Subject: Rodless air cylinder for our packing lines, 200 mm stroke

We run carton and tray packing lines at some sixty sites and repair them ourselves. We need a rodless air cylinder to push and lift packs, about 3,000 a year for new lines and replacements.

The stroke is 200 mm, at most 1 mm over and never under. At 5 bar it must push 160 N along the machine's own guide, or lift and lower 15 kg, at up to 400 mm/s. On light stations 1.2 kg rests directly on the slider, and a rail beside it stops it tipping. The supply can reach 7 bar; proof pressure is 10.5 bar. Halls run from 0 to 50 °C and are full of cardboard dust. Packs jam, and a jam must not break anything.

Our brackets are plates up to 4 mm thick, with 26 mm holes for M26 x 1.5 threaded ends. Their inner faces stand 311 mm apart, with 20 mm free beyond each. One bracket unbolts. Loads bolt to a flat face 23 mm from the cylinder's axis, with four M5 screws on 50 x 30 mm, the 50 along the stroke. Hoses have R1/8 fittings and come from one side, so the ports must line up within 20 degrees.

Please stay within 55 mm square around the axis, fittings apart, and under 1.1 kg. Fitters change complete cylinders on the line with ordinary spanners. We expect two years of two shifts, 250 days a year, at ten strokes a minute.

We can pay about 150 euros each. We understand that you have general machining, sheet metal, casting, moulding and finishing within reach, and the usual catalogue suppliers.

**Design reasoning**

**What has to cross the wall**

The push settles the bore. At 5 bar a 20 mm piston gives 314 mm² x 0.5 MPa = 157 N, short of 160 N before any friction. A 25 mm piston gives 491 x 0.5 = 245 N. If seals and bearings take a fifth, 196 N is left. A 32 mm bore would also do, but at 7 bar it pushes 563 N, and whatever joins piston and slider would have to hold that. With 25 mm it is 344 N.

I weigh two ways to join them. A slotted tube with a sealing band gives a stiff link that also holds the slider upright. But the slot runs the whole stroke, in cardboard dust, and a jam goes straight into the link. Magnets through a closed tube leave nothing to leak along the stroke, and they let go under a shock. They lag under load and hold no roll, but these machines have their own guide or rail. I choose magnets.

Each stack has four axially magnetised rings, 7 mm thick, between five steel yokes of 2.5 mm. Like poles face each other across each yoke, so the yoke's rim becomes a pole. The outer stack is reversed. The pitch is 9.5 mm and the stack 4 x 9.5 + 2.5 = 40.5 mm long. The rings are N45, ground and plated, bought to size. I estimate a holding force of about 440 N at 20 °C with typical rings and 380 N with the weakest at 60 °C. Both exceed 344 N, but the margin is only a tenth at worst, so it needs a pull test.

**A thin tube that still takes a thread**

Every tenth of wall weakens the pull. The inner yokes are 24.4 mm across and the outer ones are bored 28.5 mm, so the gap between poles is 2.05 mm: 0.3 mm of clearance, 1.4 mm of wall and 0.35 mm of clearance. Pressure hardly matters: at proof the hoop stress is 1.05 x 25 / (2 x 1.4) = 9.4 MPa. The end joint sets the wall. Tie rods would stand in the slider's way, so the covers screw into the tube on M26 x 0.5, which leaves 0.9 mm behind the thread. Tightened to 15 N m, a cover clamps with about 3.5 kN. Over 76 mm² of wall that is 46 MPa, or 76 MPa on the 46 mm² of chamfered end face, and the push at proof is only 0.56 kN.

The tube is stainless 304. Aluminium is also non-magnetic, but it conducts far better, so the moving magnets would induce more drag in it. I buy cylinder tube drawn to its finished bore, which saves honing, then thread the ends and grind the outside to 27.8 mm.

**Fitting 200 mm between brackets 311 mm apart**

Each cover body takes 15 mm, so the tube is 281 mm long. The covers' spigots reach 9 mm into it, which leaves 263 mm between stop faces. The piston is 62.5 mm over its dampers and travels 200.5 mm, the middle of the tolerance.

The piston's M8 nuts would cost length, so each cover has a recess 17 mm wide and 9.5 mm deep that swallows nut and washer. A 10 mm gallery behind it takes the shaft's tip and brings the air in through a 3 mm orifice. At 400 mm/s the air moves there at 491 x 400 / 7.07 = 28 m/s.

The covers are aluminium 6061, turned from bar and nickel plated. At 6,000 a year a casting would still need its three threads, recess and seats machined, and pores could leak. The port is Rp 1/8, which takes the R1/8 fittings. Its direction depends on where the cover's thread seats: with 0.5 mm pitch, 15 degrees is only 0.02 mm along the axis, so the threads are timed to the port and to each other.

**Piston and slider**

An 8 mm stainless shaft ties the piston together against the magnets' repulsion. Both piston ends are the same aluminium turning. One carries the seal and an O-ring that shuts the way along the shaft; on the other those seats stay empty. Split acetal bands keep the yokes off the bore. Moulded urethane dampers strike the covers, with grooves that let air reach the whole piston when it starts back.

The slider body is a 46 mm square aluminium extrusion, 70 mm long. Milling it from solid would waste metal and time that the price doesn't allow. Its bore is 36 mm, which keeps 0.9 mm of wall under the M5 holes. Outer stack and bearings slide in as a cartridge, held in line by a thin aluminium sleeve and closed by a spacer and a DIN 472 circlip at each end, bought with low lugs that stay 0.8 mm clear of the tube. One spacer is picked by thickness to leave 0.05 mm of end play.

For bearings, ball bushings want a hardened shaft, which this tube isn't, and they cost more. Two plain acetal rings do it. Their running surfaces are centred 47 mm apart. A 160 N push at the load face, 23 mm off the axis, loads each with 160 x 23 / 47 = 78 N, or about 0.5 MPa. A nitrile wiper sits in each ring's outer end.

**Stopping the load**

The piston stops on its damper, and the magnets brake the load. Lowering 15 kg at 400 mm/s brings 0.5 x 15 x 0.4² = 1.2 J. The cover enters the slider's mouth and meets the circlip after 7.2 mm of lag, and over that way the weight adds 147 x 0.0072 = 1.06 J. So the magnets and friction must average at least 314 N. I estimate that typical rings stop the load at 5.9 mm, and that the weakest just let it touch.

**Assembly and service**

The piston is built on its shaft in a non-magnetic fixture. The seal is 25.7 mm across and the tube's thread 25.5 mm, so the piston goes in through a thin fitting sleeve, which is then drawn out. The slider must go on before the covers: they are 33.5 mm wide and its spacers are bored 29 mm. Both covers are screwed home with anaerobic sealant. Then I push the slider along until it pulls into step with the piston, and test for leaks, stroke and holding force.

There are two hoses and no cables. To change a cylinder, the fitter props any lifted load, vents the air, pulls the hoses, undoes four M5 screws, loosens the 32 mm nuts while holding the cover's 30 mm flats, and unbolts one bracket. A nut needs 13 + 8 = 21 mm to run off its nose and has 20 mm, so at the fixed bracket the cylinder is drawn back as the nut comes off. The flats keep the nut's torque out of the tube.

**Check against the brief**

- Stroke, 200 to 201 mm: 200.5 mm as drawn. Running free, 25 N of drag holds the slider back by up to 0.9 x 25 / 160 x 440 / 380 = 0.16 mm at each end. With an estimated 0.3 mm of scatter that can leave 200.5 - 0.3 - 0.3 = 199.9 mm: just missed. Before release the piston must become 0.2 mm shorter, for 200.7 mm between stops; then to be tested. Missed by more where 160 N still resists at the stroke's end: I estimate 0.9 mm of lag there with typical rings, which leaves about 199.6 mm before drag. With the weakest rings and 25 N of drag it is about 0.9 x 185 / 160 x 440 / 380 = 1.2 mm, and drag takes 0.2 mm at the other end. Stops 200 + 1.2 + 0.2 + 0.3 = 201.7 mm apart would cure it, but could let a free stroke pass 201 mm. With the shorter piston, scatter can leave 200.7 - 1.2 - 0.2 - 0.3 = 199.0 mm: would that do at such stations? Their release waits for your answer.
- Push of 160 N at 5 bar: met by calculation, about 196 N after friction; at 400 mm/s, to be tested with the machine's valves. Holding at 7 bar: to be tested.
- 15 kg at 400 mm/s: to be tested. Until then, and only with the absorbers and arresters named below, I would allow 15 kg at 200 mm/s and 8 kg at 400 mm/s: over the same 7.2 mm they ask 189 N and 167 N of the magnets and friction, not 314 N. Lifting stations need shock absorbers on the guide that stop the load before the slider reaches the cover's edge; their size has to be worked out.
- 1.2 kg on the slider: met with the machine's rail: 12 N, shared by two bearings worked out above for 78 N each. Without it the slider rolls.
- Proof at 10.5 bar: met by calculation. Behind the thread the hoop stress is 1.05 x 26 / (2 x 0.87) = 16 MPa; even added to the clamping's 76 MPa it is under half of 304's yield, about 205 MPa. Each cylinder is leak tested.
- 0 to 50 °C: the slider's bearings keep about 0.1 mm of clearance at 0 °C; the magnets' hold at 50 °C is to be tested.
- Dust: closed tube and two wipers; to be tested.
- Jams: a stalled piston pushes 344 N, less than the magnets hold, and a harder shock uncouples them. To be tested. An uncoupled vertical load falls, so the machine must catch it. Each lifting station needs a fall arrester on its guide that trips on overspeed and holds 15 kg without air; it has to be sized and tested.
- Brackets and load face: met for plates from 1 to 4 mm thick. The nose's thread needs a relief groove 2.5 mm wide. Right at the shoulder, it would leave a plate under 2.5 mm uncentred, and one under 4 mm with less than a full turn of thread to centre it. So a plain collar stands there, 25.9 mm across and 1 mm long, and the groove lies behind it. On a 1 mm plate the nut still has 1 + 8 - 3.5 = 5.5 mm of thread. With a plate under 1 mm the nut could stop on the collar before it clamps: missed, if you have any so thin; they would need a washer that passes over the collar. The ends reach 13 mm past the brackets' inner faces, against 20 mm. The load face lies 46 / 2 = 23 mm from the axis, its four M5 holes on 50 x 30 mm.
- Fittings: R1/8 screws in, but a lagging slider can overrun the cover's edge by 2 mm, 7.5 mm from the port's middle, and could strike a fitting more than 11 mm across. The absorbers must prevent that at lifting stations; where a guided load is pushed, the guide needs a stop that does. To be tested.
- Ports within 20 degrees: 15 expected from the timed threads; to be tested.
- Envelope: met, 46 mm square against 55 mm. Mass: met, 0.9 kg against 1.1 kg.
- Change with spanners: met, with 30 and 32 mm spanners and the tools for the M5 screws, hoses and bracket.
- Two years, or 4.8 million strokes and 960 km: to be tested. The slider's bearings are the likely limit.
- Price: not costed; quotes for 3,000 a year have to be set against the 150 euros. Extruded body, drawn tube, plain bearings and catalogue circlips serve it.

Two weak spots remain. The sealed covers mean that worn seals and wipers can't practically be renewed, so the whole cylinder is replaced. And the slider stops 5.25 mm from each cover, a nip that the machine must guard. Fixed guards must keep fingers out of the slider's whole path, because one over the gap alone would make a new nip at its own edge.

These changes aren't yet in the model that follows. The shorter piston and the guards hold up every release, the stops any pushing of guided loads, and the arresters and absorbers any use for lifting.

design.py (build123d, millimetres) builds the pieces and their assembly, and ends with product, the parts list, where each made piece names the folder of its shop programs. Its other words: bodies: what moves as one, the first standing still; joins: how the copies of a body hold; joints: a tree, each at 0 in the pose drawn; loose: taken away before the rest moves; flexible: thin and springy; stops: copies that meet at the end of a range; order: each copy with the way it comes from, and how far; show: about six seconds of the product at work; stands: false if it is held, hung or bolted down; mounted: what a wall, door or bench holds; comes_out: pulls right out; part_of: the larger machine; carries: the load of its use; yearly: how many are made in a year; spec: the ratings, loads, sizes and flows of such a product; drives: what moves each axis; tools: tool points with their payload.

FILE: design.py
"""Magnetically coupled rodless air cylinder, bore 25, stroke 200.

Air drives a free piston in a closed stainless tube; the piston's magnets drag the slider's through the wall.
Every piece is built about its own z axis, which lies along the tube; a plug's lies along its port.
"""
from math import cos, pi, radians, sin, tan

from build123d import *


# Ratings
BORE = 25
STROKE = 200
TRAVEL = STROKE + 0.5  # from stop to stop: the middle of the stroke's +1.0/0
RATED_BAR, TOP_BAR, PROOF_BAR = 5, 7, 10.5
NEWTONS_PER_BAR = pi * BORE**2 / 40  # 245 N rated and 344 N at most, less than the magnets hold
TOP_SPEED = 400
PAYLOAD_KG = 1.2  # resting on the slider
GUIDED_NEWTONS = 160  # pushed along the machine's own guide, or 15 kg lifted

EDGE = 0.3  # broken edge
LEAD_IN = 0.5

# End cover: z = 0 at the mounting shoulder, the nose toward +z, the port toward +x
SHOULDER_SPAN = STROKE + 111
COVER_D, COVER_L, COVER_CHAMFER = 33.5, 15, 0.7
FLATS_AF, FLATS_L = 30, 12
NOSE_D, NOSE_PITCH, NOSE_L, NOSE_CHAMFER = 26, 1.5, 13, 1.2  # M26 x 1.5 to ISO 261, for a foot or flange
NOSE_COLLAR_D, NOSE_COLLAR_L = 25.9, 1  # centres a foot in its 26 mm hole, and is no longer than the foot is thick, so that the nut clamps
NOSE_RELIEF_D, NOSE_RELIEF_W = 23.8, 2.5
NOSE_THREAD_AT = NOSE_COLLAR_L + NOSE_RELIEF_W
PORT_D, PORT_PITCH, PORT_DEPTH = 9.73, 0.907, 8.3
PORT_AT, PORT_MOUTH_D = 7.5, 11.4
PORT_DRILL_D, PORT_DRILL_DEPTH = 8.6, 9.7
DRILL_POINT = 140
ORIFICE_D = 3
SPIGOT_D, SPIGOT_PITCH, SPIGOT_L = 26, 0.5, 9  # M26 x 0.5, 6H/6g, into the tube, which keeps 0.87 of wall behind it
SPIGOT_RELIEF_D, SPIGOT_RELIEF_W = 25.1, 1.5
PILOT_D, PILOT_L = 25.2, 1.2  # enters the tube's core first, and starts the thread square
COVER_TORQUE = 15  # N m: 3.5 kN on the tube's end, six times the proof pressure's push, and 47 MPa in the wall round the thread
RECESS_D, RECESS_DEPTH = 17, 9.5  # takes the piston's washer and nut
GALLERY_D, GALLERY_DEPTH = 10, 19  # leads the air from the orifice to the recess

# Tube
TUBE_D = 27.8
TUBE_L = SHOULDER_SPAN - 2 * COVER_L
TUBE_THREAD_L, TUBE_MOUTH_D = 8.2, SPIGOT_D + 0.1
TUBE_CORE_D, TUBE_CORE_L = 25.5, 9.7  # the thread's crests and run-out, wide enough for the piston's fitting sleeve
TUBE_RAMP_ANGLE = 15  # a smooth cone behind the thread leads the seal into the bore
TUBE_RAMP_L = (TUBE_CORE_D - BORE) / 2 / tan(radians(TUBE_RAMP_ANGLE))

# Mounting nut
NUT_AF, NUT_T = 32, 8
NUT_FACE_D, NUT_CHAMFER_ANGLE = 31.5, 15

# Port plug: z = 0 at the port's mouth
PLUG_OUT, PLUG_NECK, PLUG_RIM_D = 3.8, 0.5, 11.8
PLUG_IN, PLUG_WALL = 5, 0.8

# Magnet stacks: like poles face each other across each yoke, and the outer stack is reversed.
# N45 rings, bought to size, hold 380 N at 60 C and the grade's least strength (440 N typically at 20 C), when the slider lags by half a pole pitch.
# At a stroke end they and 25 N of drag brake the load: 15 kg lowered at 400 mm/s stops at 5.9 mm of lag, or just meets the cover with the weakest rings.
# The cover bars the way at 7.2 mm, where the rings still pull 245 N or more, and draw the load back into step.
MAGNETS, MAGNET_T, YOKE_T, YOKE_EDGE = 4, 7, 2.5, 0.2
POLE_PITCH = MAGNET_T + YOKE_T
STACK_L = MAGNETS * POLE_PITCH + YOKE_T
INNER_YOKE_D, INNER_YOKE_BORE = 24.4, 8.03  # reamed, to run 0.3 clear of the tube
INNER_MAGNET_D, INNER_MAGNET_BORE = 24, 8.2
OUTER_D, OUTER_YOKE_BORE, OUTER_MAGNET_BORE = 34, 28.5, 28.7  # the yokes are bored, to run 0.35 clear of the tube

# Piston end: z = 0 on the stack
PISTON_D, PISTON_BORE = 24.5, 8.03
SEAL_SEAT_D, SEAL_SEAT_W = 19, 2.8  # a rebate that the first yoke closes
SEAL_H, SEAL_W = 3.35, 2.24  # 25.7 across on its seat, squeezed 10% in the bore
GASKET_CORD, GASKET_SEAT_D, GASKET_SEAT_W = 1.5, 10.4, 2  # shuts the way along the shaft
BAND_AT, BAND_SEAT_D, BAND_SEAT_W = 6.1, 22.5, 4.2
BAND_D, BAND_W, BAND_SPLIT = BORE - 0.1, 4, 2
HUB_D, HUB_L = 12, 1.8  # the damper's spacer: it limits the washer's squeeze
DAMPER_D, DAMPER_T = 23.5, 2
PISTON_L = (TUBE_L - TRAVEL - STACK_L) / 2 - SPIGOT_L - DAMPER_T
VENTS, VENT_W, VENT_DEPTH = 4, 2, 0.5  # let the air reach the whole piston at a stroke end
WASHER_D, WASHER_BORE, WASHER_T = 16, 8.4, 1.6  # ISO 7089 M8
PISTON_NUT_AF, PISTON_NUT_T = 13, 6.8  # ISO 4032 M8
SHAFT_D, SHAFT_PITCH, SHAFT_L, SHAFT_THREAD_L, SHAFT_CHAMFER = 8, 1.25, 83, 11, 0.9

# Slider: z = 0 in the middle, the load face toward -y
SLIDER_W, SLIDER_L, SLIDER_R, SLIDER_MOUTH_D = 46, 70, 3.5, 37
SLIDER_BORE, SLIDER_MOUTH_L = 36, 6  # narrower than its mouths, to keep 0.9 of wall under the load holes
LOAD_ALONG, LOAD_ACROSS = 50, 30
LOAD_D, LOAD_PITCH, LOAD_DEPTH, LOAD_MOUTH_D = 5, 0.8, 8, 5.6  # M5
LOAD_DRILL_D, LOAD_DRILL_DEPTH = 4.2, 9.2
CLIP_GROOVE_D, CLIP_GROOVE_W = 39, 1.6  # for DIN 472 37 x 1.5
CLIP_T, CLIP_BACK, CLIP_TIP, CLIP_LUG, CLIP_HOLE_D = 1.5, 3.6, 2, 4.8, 2.5  # low lugs, 0.8 clear of the tube
CLIP_GAP_ANGLE, CLIP_LUG_ANGLE = 36, 24
SPACER_D, SPACER_BORE, SPACER_T, SPACER_EDGE = 36.8, 29, 2, 0.2
CARTRIDGE_L = 59  # the stack between its two wear rings
BEARING_D, BEARING_BORE = OUTER_D + 0.05, TUBE_D + 0.15  # runs free from -10 to 60 C
BEARING_L = (CARTRIDGE_L - STACK_L) / 2
WIPER_SEAT_D, WIPER_SEAT_W = 31, 2.8
WIPER_D, WIPER_W = WIPER_SEAT_D + 0.2, 2.5  # free sizes, squeezed 18% between seat and tube
WIPER_BORE, WIPER_LIP_D, WIPER_LIP_W, WIPER_HEEL = 29, TUBE_D - 0.5, 0.3, 1  # the lip presses on the tube
SLEEVE_D, SLEEVE_BORE = SLIDER_BORE - 0.1, OUTER_D + 0.1
SLEEVE_L = CARTRIDGE_L - 0.3  # short, so that the spacers bear on the wear rings
END_PLAY = 0.05  # in all, with both clips on the outer flanks of their grooves; the wear rings take it up at 60 C
SPACER_STEP, SPACER_SPREAD = 0.05, 0.25  # the last spacer is picked by gauge from grades each way of SPACER_T, to leave that play
CLIP_AT = (CARTRIDGE_L + END_PLAY) / 2 + SPACER_T
CLIP_GROOVE_AT = CLIP_AT + CLIP_T - CLIP_GROOVE_W

AXIS_Z = SLIDER_W / 2
TRAVELLED = 12.75  # from the left stroke end
SLIDER_X = TRAVELLED - TRAVEL / 2
PORT_ROLL = -26  # from straight down, toward the front
NUT_GAP, NUT_ROLLS = 3.5, (-7, 0)
ENDS = (-1, 1)

FROM_BASE = (Align.CENTER, Align.CENTER, Align.MIN)


def point_length(d):
    """Length of a drill's cone."""
    return d / 2 / tan(radians(DRILL_POINT / 2))


def rims(part, d, *heights):
    """The circular edges of diameter d about the z axis at these heights."""
    return [e for e in part.edges().filter_by(GeomType.CIRCLE)
            if abs(2 * e.radius - d) < 1e-4 and any((e.arc_center - Vector(0, 0, z)).length < 1e-4 for z in heights)]


def ring(d, bore, t, edge=0):
    """A plain ring that stands on z = 0."""
    with BuildPart() as part:
        with BuildSketch():
            Circle(d / 2)
            Circle(bore / 2, mode=Mode.SUBTRACT)
        extrude(amount=t)
        if edge:
            chamfer(part.edges().filter_by(GeomType.CIRCLE), edge)
    return part.part


def hex_nut(af, t, d, face_d, angle):
    """A nut that stands on z = 0, its corners chamfered on both sides."""
    corner = af / 2 / cos(radians(30)) + EDGE
    drop = (corner - face_d / 2) * tan(radians(angle))
    with BuildPart() as nut:
        with BuildSketch():
            RegularPolygon(af / 2, 6, major_radius=False)
        extrude(amount=t)
        with BuildSketch(Plane.XZ):
            Polygon((0, 0), (face_d / 2, 0), (corner, drop), (corner, t - drop), (face_d / 2, t), (0, t), align=None)
        revolve(axis=Axis.Z, mode=Mode.INTERSECT)
        Hole(d / 2)
        chamfer(rims(nut, d, 0, t), EDGE)
    return nut.part


def tapped_hole(d, depth, drill_d, drill_depth, mouth_d):
    """The room of a blind, countersunk, tapped hole, from z = 0 downward."""
    with BuildPart() as hole:
        with BuildSketch(Plane.XZ):
            Polygon((0, 0), (0, -drill_depth - point_length(drill_d)), (drill_d / 2, -drill_depth), (drill_d / 2, -depth),
                    (d / 2, -depth), (d / 2, (d - mouth_d) / 2), (mouth_d / 2, 0), align=None)
        revolve(axis=Axis.Z)
    return hole.part


def make_tube():
    """Non-magnetic barrel, drawn to size inside and ground outside, with a fine thread in each end."""
    end = TUBE_L / 2
    with BuildPart() as tube:
        with BuildSketch(Plane.XZ):
            Polygon((BORE / 2, 0), (TUBE_D / 2, 0), (TUBE_D / 2, end), (SPIGOT_D / 2, end),
                    (SPIGOT_D / 2, end - TUBE_THREAD_L), (TUBE_CORE_D / 2, end - TUBE_THREAD_L),
                    (TUBE_CORE_D / 2, end - TUBE_CORE_L), (BORE / 2, end - TUBE_CORE_L - TUBE_RAMP_L), align=None)
            mirror(about=Plane.XZ)
        revolve(axis=Axis.Z)
        chamfer(rims(tube, TUBE_D, -end, end), EDGE)
        chamfer(rims(tube, SPIGOT_D, -end, end), (TUBE_MOUTH_D - SPIGOT_D) / 2)
    return tube.part


def make_end_cover():
    """Closes the tube, carries the port and the mounting nose; the spigot's face stops the piston."""
    stop_z = -COVER_L - SPIGOT_L
    pilot_z = stop_z + PILOT_L
    port = tapped_hole(PORT_D, PORT_DEPTH, PORT_DRILL_D, PORT_DRILL_DEPTH, PORT_MOUTH_D)
    with BuildPart() as cover:
        with BuildSketch(Plane.XZ):
            Polygon((0, NOSE_L), (0, stop_z + GALLERY_DEPTH + point_length(GALLERY_D)),
                    (GALLERY_D / 2, stop_z + GALLERY_DEPTH), (GALLERY_D / 2, stop_z + RECESS_DEPTH),
                    (RECESS_D / 2, stop_z + RECESS_DEPTH), (RECESS_D / 2, stop_z),
                    (PILOT_D / 2, stop_z), (PILOT_D / 2, pilot_z),
                    (SPIGOT_D / 2, pilot_z + (SPIGOT_D - PILOT_D) / 2), (SPIGOT_D / 2, -COVER_L - SPIGOT_RELIEF_W),
                    (SPIGOT_RELIEF_D / 2, -COVER_L - SPIGOT_RELIEF_W), (SPIGOT_RELIEF_D / 2, -COVER_L),
                    (COVER_D / 2, -COVER_L), (COVER_D / 2, 0),
                    (NOSE_COLLAR_D / 2, 0), (NOSE_COLLAR_D / 2, NOSE_COLLAR_L),
                    (NOSE_RELIEF_D / 2, NOSE_COLLAR_L), (NOSE_RELIEF_D / 2, NOSE_THREAD_AT),
                    (NOSE_D / 2, NOSE_THREAD_AT), (NOSE_D / 2, NOSE_L), align=None)
        revolve(axis=Axis.Z)
        chamfer(rims(cover, COVER_D, 0, -COVER_L), COVER_CHAMFER)
        chamfer(rims(cover, NOSE_D, NOSE_L), NOSE_CHAMFER)
        chamfer(rims(cover, PILOT_D, stop_z) + rims(cover, RECESS_D, stop_z) + rims(cover, NOSE_COLLAR_D, NOSE_COLLAR_L), EDGE)
        # Spanner flats
        with BuildSketch():
            Rectangle(COVER_D, 2 * COVER_D)
            Rectangle(COVER_D, FLATS_AF, mode=Mode.SUBTRACT)
        extrude(amount=-FLATS_L, mode=Mode.SUBTRACT)
        # Port, and the orifice down to the gallery
        with Locations(Plane((COVER_D / 2, 0, -PORT_AT), z_dir=(1, 0, 0))):
            add(port, mode=Mode.SUBTRACT)
            Hole(ORIFICE_D / 2, COVER_D / 2)
    return cover.part


def make_mounting_nut():
    return hex_nut(NUT_AF, NUT_T, NOSE_D, NUT_FACE_D, NUT_CHAMFER_ANGLE)


def make_port_plug():
    """A hollow, flared dust plug that sticks in the port's thread."""
    r, rim = PORT_D / 2, PLUG_RIM_D / 2  # the shank wedges on the crests, and is drawn at the major diameter
    with BuildPart() as plug:
        with BuildSketch(Plane.XZ) as section:
            Polygon((0, -PLUG_IN), (r - LEAD_IN, -PLUG_IN), (r, 2 * LEAD_IN - PLUG_IN), (r, PLUG_NECK),
                    (rim, PLUG_OUT - PLUG_WALL), (rim, PLUG_OUT), (rim - PLUG_WALL, PLUG_OUT), (r - PLUG_WALL, PLUG_NECK),
                    (r - PLUG_WALL, PLUG_WALL - PLUG_IN), (0, PLUG_WALL - PLUG_IN), align=None)
            fillet(section.vertices().group_by(Axis.Y)[-1], EDGE)
        revolve(axis=Axis.Z)
    return plug.part


def make_piston_shaft():
    """Tie rod of the piston, M8 at both ends."""
    with BuildPart() as shaft:
        Cylinder(SHAFT_D / 2, SHAFT_L)
        chamfer(shaft.edges().filter_by(GeomType.CIRCLE), SHAFT_CHAMFER)
    return shaft.part


def make_piston_end():
    """Carries the seal, a wear ring and a damper."""
    r, band_from, band_to = PISTON_D / 2, BAND_AT - BAND_SEAT_W / 2, BAND_AT + BAND_SEAT_W / 2
    top = PISTON_L + HUB_L
    with BuildPart() as end:
        with BuildSketch(Plane.XZ):
            Polygon((0, 0), (SEAL_SEAT_D / 2, 0), (SEAL_SEAT_D / 2, SEAL_SEAT_W), (r, SEAL_SEAT_W),
                    (r, band_from), (BAND_SEAT_D / 2, band_from), (BAND_SEAT_D / 2, band_to), (r, band_to),
                    (r, PISTON_L), (HUB_D / 2, PISTON_L), (HUB_D / 2, top), (0, top), align=None)
        revolve(axis=Axis.Z)
        with Locations(Plane.YX):
            CounterBoreHole(PISTON_BORE / 2, GASKET_SEAT_D / 2, GASKET_SEAT_W)
        chamfer(rims(end, SEAL_SEAT_D, 0) + rims(end, GASKET_SEAT_D, 0) + rims(end, PISTON_D, PISTON_L)
                + rims(end, HUB_D, top) + rims(end, PISTON_BORE, top), EDGE)
    return end.part


def make_piston_wear_ring():
    """A split band that springs into its groove."""
    with BuildPart() as band:
        with BuildSketch():
            Circle(BAND_D / 2)
            Circle(BAND_SEAT_D / 2, mode=Mode.SUBTRACT)
            Rectangle(BAND_D, BAND_SPLIT, align=(Align.MIN, Align.CENTER), mode=Mode.SUBTRACT)
        extrude(amount=BAND_W / 2, both=True)
    return band.part


def make_piston_seal():
    with BuildPart() as seal:
        with BuildSketch(Plane.XZ):
            with Locations(((SEAL_SEAT_D + SEAL_H) / 2, 0)):
                SlotOverall(SEAL_H, SEAL_W)
        revolve(axis=Axis.Z)
    return seal.part


def make_shaft_gasket():
    with BuildPart() as gasket:
        Torus((SHAFT_D + GASKET_CORD) / 2, GASKET_CORD / 2)
    return gasket.part


def make_damper():
    """Urethane buffer with air channels across the face that strikes the cover."""
    with BuildPart() as damper:
        Cylinder(DAMPER_D / 2, DAMPER_T, align=FROM_BASE)
        Hole(HUB_D / 2)
        with BuildSketch(Plane.XY.offset(DAMPER_T)):
            with PolarLocations((DAMPER_D + HUB_D) / 4, VENTS, start_angle=45):
                Rectangle(DAMPER_D - HUB_D, VENT_W)
        extrude(amount=-VENT_DEPTH, mode=Mode.SUBTRACT)
    return damper.part


def make_washer():
    return ring(WASHER_D, WASHER_BORE, WASHER_T)


def make_piston_nut():
    return hex_nut(PISTON_NUT_AF, PISTON_NUT_T, SHAFT_D, PISTON_NUT_AF - EDGE, 30)


def make_inner_yoke():
    return ring(INNER_YOKE_D, INNER_YOKE_BORE, YOKE_T, YOKE_EDGE)


def make_inner_magnet():
    return ring(INNER_MAGNET_D, INNER_MAGNET_BORE, MAGNET_T, EDGE)


def make_outer_yoke():
    return ring(OUTER_D, OUTER_YOKE_BORE, YOKE_T, YOKE_EDGE)


def make_outer_magnet():
    return ring(OUTER_D, OUTER_MAGNET_BORE, MAGNET_T, EDGE)


def make_slider_body():
    """Square extrusion, bored and grooved, with four tapped holes in the load face."""
    hole = tapped_hole(LOAD_D, LOAD_DEPTH, LOAD_DRILL_D, LOAD_DRILL_DEPTH, LOAD_MOUTH_D)
    step = SLIDER_L / 2 - SLIDER_MOUTH_L
    with BuildPart() as body:
        with BuildSketch():
            RectangleRounded(SLIDER_W, SLIDER_W, SLIDER_R)
            Circle(SLIDER_BORE / 2, mode=Mode.SUBTRACT)
        extrude(amount=SLIDER_L / 2, both=True)
        with BuildSketch(Plane.XY.offset(step), Plane.YX.offset(step)):
            Circle(SLIDER_MOUTH_D / 2)
        extrude(amount=SLIDER_MOUTH_L, mode=Mode.SUBTRACT)
        ends = body.faces().sort_by(Axis.Z)
        chamfer([*ends[0].edges(), *ends[-1].edges(), *rims(body, SLIDER_BORE, -step, step)], EDGE)
        with BuildSketch(Plane.XY.offset(CLIP_GROOVE_AT), Plane.YX.offset(CLIP_GROOVE_AT)):
            Circle(CLIP_GROOVE_D / 2)
        extrude(amount=CLIP_GROOVE_W, mode=Mode.SUBTRACT)
        with Locations(Plane.XZ.offset(SLIDER_W / 2)):
            with GridLocations(LOAD_ACROSS, LOAD_ALONG, 2, 2):
                add(hole, mode=Mode.SUBTRACT)
    return body.part


def make_holding_sleeve():
    """Keeps the outer stack and its two wear rings in line, as one cartridge."""
    with BuildPart() as sleeve:
        Cylinder(SLEEVE_D / 2, SLEEVE_L)
        Hole(SLEEVE_BORE / 2)
        chamfer(sleeve.edges().filter_by(GeomType.CIRCLE), EDGE)
    return sleeve.part


def make_slider_wear_ring():
    """Plain bearing of the slider, with the wiper's seat in its outer end."""
    with BuildPart() as bearing:
        Cylinder(BEARING_D / 2, BEARING_L, align=FROM_BASE)
        with Locations((0, 0, BEARING_L)):
            CounterBoreHole(BEARING_BORE / 2, WIPER_SEAT_D / 2, WIPER_SEAT_W)
        chamfer(rims(bearing, BEARING_D, 0, BEARING_L) + rims(bearing, BEARING_BORE, 0, BEARING_L - WIPER_SEAT_W)
                + rims(bearing, WIPER_SEAT_D, BEARING_L), EDGE)
    return bearing.part


def make_wiper():
    """Its lip keeps dirt out, and the room behind the lip keeps the grease in."""
    with BuildPart() as wiper:
        with BuildSketch(Plane.XZ):
            Polygon((WIPER_BORE / 2, 0), (WIPER_D / 2, 0), (WIPER_D / 2, WIPER_W), (WIPER_LIP_D / 2, WIPER_W),
                    (WIPER_LIP_D / 2, WIPER_W - WIPER_LIP_W), (WIPER_BORE / 2, WIPER_HEEL), align=None)
        revolve(axis=Axis.Z)
    return wiper.part


def make_end_spacer():
    return ring(SPACER_D, SPACER_BORE, SPACER_T, SPACER_EDGE)


def make_retaining_ring():
    """Internal circlip as it sits in its groove, the gap toward +x."""
    r = CLIP_GROOVE_D / 2

    def wedge(angle):
        half = 2 * r * tan(radians(angle / 2))
        return (0, 0), (2 * r, -half), (2 * r, half)

    with BuildSketch() as lugs:
        Circle(r)
        Circle(r - CLIP_LUG, mode=Mode.SUBTRACT)
        Polygon(*wedge(CLIP_GAP_ANGLE + 2 * CLIP_LUG_ANGLE), align=None, mode=Mode.INTERSECT)
    with BuildPart() as clip:
        with BuildSketch():
            Circle(r)
            with Locations(((CLIP_BACK - CLIP_TIP) / 2, 0)):
                Circle(r - (CLIP_BACK + CLIP_TIP) / 2, mode=Mode.SUBTRACT)
            add(lugs.sketch)
            Polygon(*wedge(CLIP_GAP_ANGLE), align=None, mode=Mode.SUBTRACT)
            eyes = CLIP_GAP_ANGLE + CLIP_LUG_ANGLE
            with PolarLocations(r - CLIP_LUG / 2 - EDGE, 2, -eyes / 2, eyes, endpoint=True):
                Circle(CLIP_HOLE_D / 2, mode=Mode.SUBTRACT)
        extrude(amount=CLIP_T)
    return clip.part


def on_axis(x, way=1, roll=0):
    """A place on the cylinder's axis: the piece's z points along way, and its x down, then rolled about the axis."""
    return Pos(x, 0, AXIS_Z) * Rot(roll, 0, 0) * Location(Plane((0, 0, 0), (0, 0, -1), (way, 0, 0)))


def pair(offset):
    """Two places that face outward, offset each way from the middle of slider and piston."""
    return [on_axis(SLIDER_X + way * offset, way) for way in ENDS]


def magnet_places(first):
    """A magnet's north face is its +z; the first one points along first, and each next one is turned round."""
    ways = [first * (-1) ** k for k in range(MAGNETS)]
    return [on_axis(SLIDER_X + (k - (MAGNETS - 1) / 2) * POLE_PITCH - way * MAGNET_T / 2, way) for k, way in enumerate(ways)]


MIDDLE = on_axis(SLIDER_X)
COVER_PLACES = [on_axis(way * SHOULDER_SPAN / 2, way, PORT_ROLL) for way in ENDS]
NUT_PLACES = [on_axis(way * (SHOULDER_SPAN / 2 + NUT_GAP), way, roll) for way, roll in zip(ENDS, NUT_ROLLS)]
PORT_PLACES = [place * Location((COVER_D / 2, 0, -PORT_AT), (0, 90, 0)) for place in COVER_PLACES]
YOKE_PLACES = [MIDDLE * Pos(0, 0, k * POLE_PITCH - STACK_L / 2) for k in range(MAGNETS + 1)]
CLIP_PLACES = [on_axis(SLIDER_X + way * CLIP_AT, way, -90) for way in ENDS]  # gaps toward the load face

if __name__ == "__main__":
    cover, mounting_nut, plug = make_end_cover(), make_mounting_nut(), make_port_plug()
    inner_yoke, inner_magnet, piston_end = make_inner_yoke(), make_inner_magnet(), make_piston_end()
    band, damper, washer, piston_nut = make_piston_wear_ring(), make_damper(), make_washer(), make_piston_nut()
    outer_yoke, outer_magnet, bearing = make_outer_yoke(), make_outer_magnet(), make_slider_wear_ring()
    wiper, spacer, clip = make_wiper(), make_end_spacer(), make_retaining_ring()
    assembly = Compound(children=[
        on_axis(0) * make_tube(),  # Tube-1
        *[place * cover for place in COVER_PLACES],  # End cover
        *[place * mounting_nut for place in NUT_PLACES],  # Mounting nut
        *[place * plug for place in PORT_PLACES],  # Port plug
        MIDDLE * make_piston_shaft(),  # Piston shaft-1
        *[place * inner_yoke for place in YOKE_PLACES],  # Inner yoke
        *[place * inner_magnet for place in magnet_places(1)],  # Inner magnet
        *[place * piston_end for place in pair(STACK_L / 2)],  # Piston end
        pair((STACK_L + SEAL_SEAT_W) / 2)[0] * make_piston_seal(),  # Piston seal-1
        pair((STACK_L + GASKET_SEAT_W) / 2)[0] * make_shaft_gasket(),  # Shaft gasket-1
        *[place * band for place in pair(STACK_L / 2 + BAND_AT)],  # Piston wear ring
        *[place * damper for place in pair(STACK_L / 2 + PISTON_L)],  # Damper
        *[place * washer for place in pair(STACK_L / 2 + PISTON_L + HUB_L)],  # Washer
        *[place * piston_nut for place in pair(STACK_L / 2 + PISTON_L + HUB_L + WASHER_T)],  # Piston nut
        MIDDLE * make_slider_body(),  # Slider body-1
        MIDDLE * make_holding_sleeve(),  # Holding sleeve-1
        *[place * outer_yoke for place in YOKE_PLACES],  # Outer yoke
        *[place * outer_magnet for place in magnet_places(-1)],  # Outer magnet
        *[place * bearing for place in pair(STACK_L / 2)],  # Slider wear ring
        *[place * wiper for place in pair(CARTRIDGE_L / 2 - WIPER_SEAT_W)],  # Wiper
        *[place * spacer for place in pair(CARTRIDGE_L / 2)],  # End spacer
        *[place * clip for place in CLIP_PLACES],  # Retaining ring
    ])


LEFT, RIGHT = [-1, 0, 0], [1, 0, 0]
PORT_WAY = [0, sin(radians(PORT_ROLL)), -cos(radians(PORT_ROLL))]
STROKE_RANGE = [-TRAVELLED, TRAVEL - TRAVELLED]
CENTRE = [SLIDER_X, 0, AXIS_Z]
NUTS = ("left nut", "right nut")
NUT_RANGE = [360 * (gap - NUT_GAP) / NOSE_PITCH for gap in (0, NOSE_L)]


def both(*pieces):
    return [f"{piece}-{k}" for piece in pieces for k in (1, 2)]


def stack(side):
    """Yokes and magnets in turn, from left to right."""
    return [f"{side} {kind}-{k + 1}" for k in range(MAGNETS + 1) for kind in ("yoke", "magnet")][:-1]


def put(copies, way, travel):
    return [{"put": [copy], "from": way, "travel": travel} for copy in copies]


def thread(male, d, pitch, start, end):
    return {"male": male, "d": d, "pitch": pitch, "from": start, "to": end}


product = {
    "name": "Magnetically coupled rodless air cylinder, 25 x 200",
    "yearly": 3000,
    "pieces": {
        "Tube": {"folder": "tube", "material": "stainless steel 304", "finish": "stainless steel",
                 "threads": [thread(False, SPIGOT_D, SPIGOT_PITCH, [0, 0, way * TUBE_L / 2], [0, 0, way * (TUBE_L / 2 - TUBE_THREAD_L)]) for way in ENDS]},
        "End cover": {"folder": "end_cover", "material": "aluminium 6061-T6", "finish": "nickel",
                      "threads": [thread(True, NOSE_D, NOSE_PITCH, [0, 0, NOSE_L], [0, 0, NOSE_THREAD_AT]),
                                  thread(True, SPIGOT_D, SPIGOT_PITCH, [0, 0, PILOT_L - COVER_L - SPIGOT_L], [0, 0, -COVER_L - SPIGOT_RELIEF_W]),
                                  thread(False, PORT_D, PORT_PITCH, [COVER_D / 2, 0, -PORT_AT], [COVER_D / 2 - PORT_DEPTH, 0, -PORT_AT])]},
        "Mounting nut": {"folder": "mounting_nut", "material": "free-cutting steel 11SMnPb30", "finish": "nickel",
                         "threads": [thread(False, NOSE_D, NOSE_PITCH, [0, 0, 0], [0, 0, NUT_T])]},
        "Port plug": {"bought": "push-in dust plug for 1/8 ports", "material": "LDPE", "finish": "black plastic", "grams": 0.3},
        "Piston shaft": {"folder": "piston_shaft", "material": "stainless steel 303", "finish": "stainless steel",
                         "threads": [thread(True, SHAFT_D, SHAFT_PITCH, [0, 0, way * SHAFT_L / 2], [0, 0, way * (SHAFT_L / 2 - SHAFT_THREAD_L)]) for way in ENDS]},
        "Inner yoke": {"folder": "inner_yoke", "material": "mild steel S235", "finish": "zinc steel"},
        "Inner magnet": {"bought": f"ring magnet NdFeB N45 {INNER_MAGNET_D} x {INNER_MAGNET_BORE} x {MAGNET_T}, axially magnetised, ground to 0.02, nickel plated", "material": "neodymium", "finish": "nickel", "grams": 21},
        "Piston end": {"folder": "piston_end", "material": "aluminium 6061-T6", "finish": "aluminium"},
        "Piston seal": {"bought": "double-acting pneumatic piston seal 25 x 19 x 2.24, NBR 70", "material": "rubber NBR", "finish": "black rubber", "grams": 0.5},
        "Shaft gasket": {"bought": "ORING 8x1.5", "material": "rubber NBR"},
        "Piston wear ring": {"folder": "piston_wear_ring", "material": "acetal (POM)", "finish": "white plastic", "flexible": True},
        "Damper": {"folder": "damper", "material": "TPU", "finish": "#c9a45c plastic"},
        "Washer": {"bought": "ISO7089 M8"},
        "Piston nut": {"bought": "ISO4032 M8"},
        "Slider body": {"folder": "slider_body", "material": "aluminium 6063-T6", "finish": "anodised aluminium",
                        "threads": [thread(False, LOAD_D, LOAD_PITCH, [i * LOAD_ACROSS / 2, -SLIDER_W / 2, k * LOAD_ALONG / 2],
                                           [i * LOAD_ACROSS / 2, LOAD_DEPTH - SLIDER_W / 2, k * LOAD_ALONG / 2]) for i in ENDS for k in ENDS]},
        "Holding sleeve": {"folder": "holding_sleeve", "material": "aluminium 6061-T6", "finish": "aluminium"},
        "Outer yoke": {"folder": "outer_yoke", "material": "mild steel S235", "finish": "zinc steel"},
        "Outer magnet": {"bought": f"ring magnet NdFeB N45 {OUTER_D} x {OUTER_MAGNET_BORE} x {MAGNET_T}, axially magnetised, ground to 0.02, nickel plated", "material": "neodymium", "finish": "nickel", "grams": 13.6},
        "Slider wear ring": {"folder": "slider_wear_ring", "material": "acetal (POM)", "finish": "white plastic"},
        "Wiper": {"folder": "wiper", "material": "rubber NBR", "finish": "black rubber"},
        "End spacer": {"folder": "end_spacer", "material": "aluminium 6061-T6", "finish": "black anodised aluminium"},
        "Retaining ring": {"bought": "internal circlip DIN 472 37 x 1.5, lugs 4.8 at most", "material": "spring steel", "finish": "nickel", "grams": 4, "flexible": True},
    },
    "bodies": {
        "barrel": ["Tube-1", *both("End cover")],
        "piston": ["Piston shaft-1", "Piston seal-1", "Shaft gasket-1", *stack("Inner"),
                   *both("Piston end", "Piston wear ring", "Damper", "Washer", "Piston nut")],
        "slider": ["Slider body-1", "Holding sleeve-1", *stack("Outer"), *both("Slider wear ring", "Wiper", "End spacer", "Retaining ring")],
        "left nut": ["Mounting nut-1"],
        "right nut": ["Mounting nut-2"],
        "left plug": ["Port plug-1"],
        "right plug": ["Port plug-2"],
    },
    "joins": [
        # Both covers are screwed home on the tube's ends at COVER_TORQUE, on activator and high-strength anaerobic sealant.
        # The threads are timed, the cover's to its port and the tube's to each other, so the seated ports line up within 15 degrees.
        *[[cover, "Tube-1", "glue"] for cover in both("End cover")],
        *[[nut, "Piston shaft-1", "glue"] for nut in both("Piston nut")],  # 6 N m, with thread locker
        *[[band, end, "snap"] for band, end in zip(both("Piston wear ring"), both("Piston end"))],
        *[[clip, "Slider body-1", "snap"] for clip in both("Retaining ring")],  # set into their grooves with pliers
    ],
    "joints": [
        {"name": "stroke", "type": "slide", "on": "barrel", "moves": "piston", "at": CENTRE, "axis": RIGHT, "range": STROKE_RANGE},
        {"name": "swivel", "type": "hinge", "on": "piston", "moves": "slider", "at": CENTRE, "axis": RIGHT},
        # Each mounting nut runs from its shoulder to off the nose, and clamps the machine's foot or flange.
        # With no foot there, its thread would stop on the collar; the bore, drawn at the major diameter, passes it.
        # It is tightened against a spanner on the flats of its own cover, so that no torque passes through the tube.
        *[{"name": nut, "type": "screw", "on": "barrel", "moves": nut, "at": list(place.position), "axis": way, "pitch": NOSE_PITCH, "range": NUT_RANGE, "comes_out": True}
          for nut, place, way in zip(NUTS, NUT_PLACES, (LEFT, RIGHT))],
        # The dust plugs are pulled out before the air lines go in.
        *[{"name": plug, "type": "slide", "on": "barrel", "moves": plug, "at": list(place.position), "axis": PORT_WAY, "range": [0, 2 * PLUG_IN], "loose": True}
          for plug, place in zip(("left plug", "right plug"), PORT_PLACES)],
    ],
    "stops": [
        *[{"joint": "stroke", "at": at, "between": [damper, cover]} for at, damper, cover in zip(STROKE_RANGE, both("Damper"), both("End cover"))],
        *[{"joint": joint, "at": NUT_RANGE[0], "between": [nut, cover]} for joint, nut, cover in zip(NUTS, both("Mounting nut"), both("End cover"))],
    ],
    # Rated by pressure times area, as cylinders are; seal, wipers and wear rings take a tenth to a fifth of it
    "drives": [{"joint": "stroke", "by": ["Tube-1", "Piston end-1"], "rated": round(RATED_BAR * NEWTONS_PER_BAR),
                "peak": round(TOP_BAR * NEWTONS_PER_BAR), "speed": TOP_SPEED, "brake": False}],
    "tools": [{"on": "Slider body-1", "at": [SLIDER_X, -SLIDER_W / 2, AXIS_Z], "payload_kg": PAYLOAD_KG}],
    # Supply: filtered air at 1.8 to 7 bar, to one port while the other exhausts. There are no cables, boards or sensors.
    "order": [
        {"group": "sealed end", "steps": [
            {"put": ["Piston end-1"]},
            *put(["Piston wear ring-1", "Damper-1"], LEFT, 2 * PISTON_L),
            *put(["Piston seal-1", "Shaft gasket-1"], RIGHT, PISTON_L)]},
        {"group": "plain end", "steps": [
            {"put": ["Piston end-2"]},
            *put(["Piston wear ring-2", "Damper-2"], RIGHT, 2 * PISTON_L)]},
        {"group": "piston", "steps": [
            {"put": ["Piston shaft-1"]},
            *put(["Piston nut-1"], LEFT, SHAFT_THREAD_L),  # until 2 mm of the shaft stand out
            *put(["Washer-1", "@sealed end", *stack("Inner"), "@plain end", "Washer-2"], RIGHT, SHAFT_L),
            *put(["Piston nut-2"], RIGHT, SHAFT_THREAD_L)]},
        {"group": "cartridge", "steps": [
            {"put": ["Holding sleeve-1"]},
            *put(["Slider wear ring-1", "Wiper-1"], LEFT, 2 * BEARING_L),
            *put([*stack("Outer"), "Slider wear ring-2", "Wiper-2"], RIGHT, SLEEVE_L)]},
        {"group": "slider", "steps": [
            {"put": ["Slider body-1"]},
            *put(["End spacer-1", "Retaining ring-1"], LEFT, 2 * SLIDER_MOUTH_L),
            *put(["@cartridge", "End spacer-2", "Retaining ring-2"], RIGHT, SLIDER_L)]},  # the second spacer by gauge
        {"put": ["Tube-1"]},
        # The greased piston goes in plain end first, through a flared fitting sleeve of 0.2 wall that keeps its seal off the thread.
        # The sleeve is a bench tool: it seats on the ramp, and is drawn out again before the slider goes on.
        # The slider is pushed into step with the piston once the covers are on
        *put(["@piston", "@slider"], LEFT, SHAFT_L + 2 * TRAVELLED),
        *put(["End cover-1", "Mounting nut-1"], LEFT, COVER_L),
        *put(["End cover-2", "Mounting nut-2"], RIGHT, COVER_L),
        {"put": both("Port plug"), "from": PORT_WAY, "travel": 2 * PLUG_IN},
    ],
    "show": [
        {"move": {"left plug": 2 * PLUG_IN, "right plug": 2 * PLUG_IN}, "seconds": 0.5},
        {"move": {"swivel": -90}, "seconds": 0.7},
        {"move": {"stroke": STROKE_RANGE[1]}, "seconds": 1},
        {"move": {"stroke": STROKE_RANGE[0]}, "seconds": 1},
        {"move": {"stroke": STROKE_RANGE[1]}, "seconds": 1},
        {"move": {"stroke": 0}, "seconds": 1},
        {"move": {"swivel": 0, "left plug": 0, "right plug": 0}, "seconds": 0.8},
    ],
    "carries": [{"on": ["Slider body-1"], "newtons": round(9.81 * PAYLOAD_KG)}],
    "stands": False,
    "mounted": both("End cover"),
    "part_of": "transfer or packing machine",  # it has the valve and the load's guide, and must guard the slider's whole path
    "spec": {
        "size": [SHOULDER_SPAN + 2 * NOSE_L, SLIDER_W, SLIDER_W],
        "grams": 900,
        "mates": [*[[cover, size] for cover in both("End cover") for size in ("G1/8", "M26x1.5")], ["Slider body-1", "M5"]],
        "loads": [{"in": "Tube-1", "bar": PROOF_BAR}, {"joint": "stroke", "newtons": round(TOP_BAR * NEWTONS_PER_BAR)}],
        "work": [{"drive": "stroke", "by": "fluid", "out": "stroke", "travel": STROKE, "newtons": GUIDED_NEWTONS, "rated": round(RATED_BAR * NEWTONS_PER_BAR)}],
        "flows": [{"of": "air", "bar": TOP_BAR, "bore": ORIFICE_D, "in": list((port * Pos(0, 0, -PORT_DEPTH)).position),
                   "out": list((cover * Pos(RECESS_D / 2, 0, -COVER_L - SPIGOT_L - DAMPER_T)).position)} for port, cover in zip(PORT_PLACES, COVER_PLACES)],
    },
}
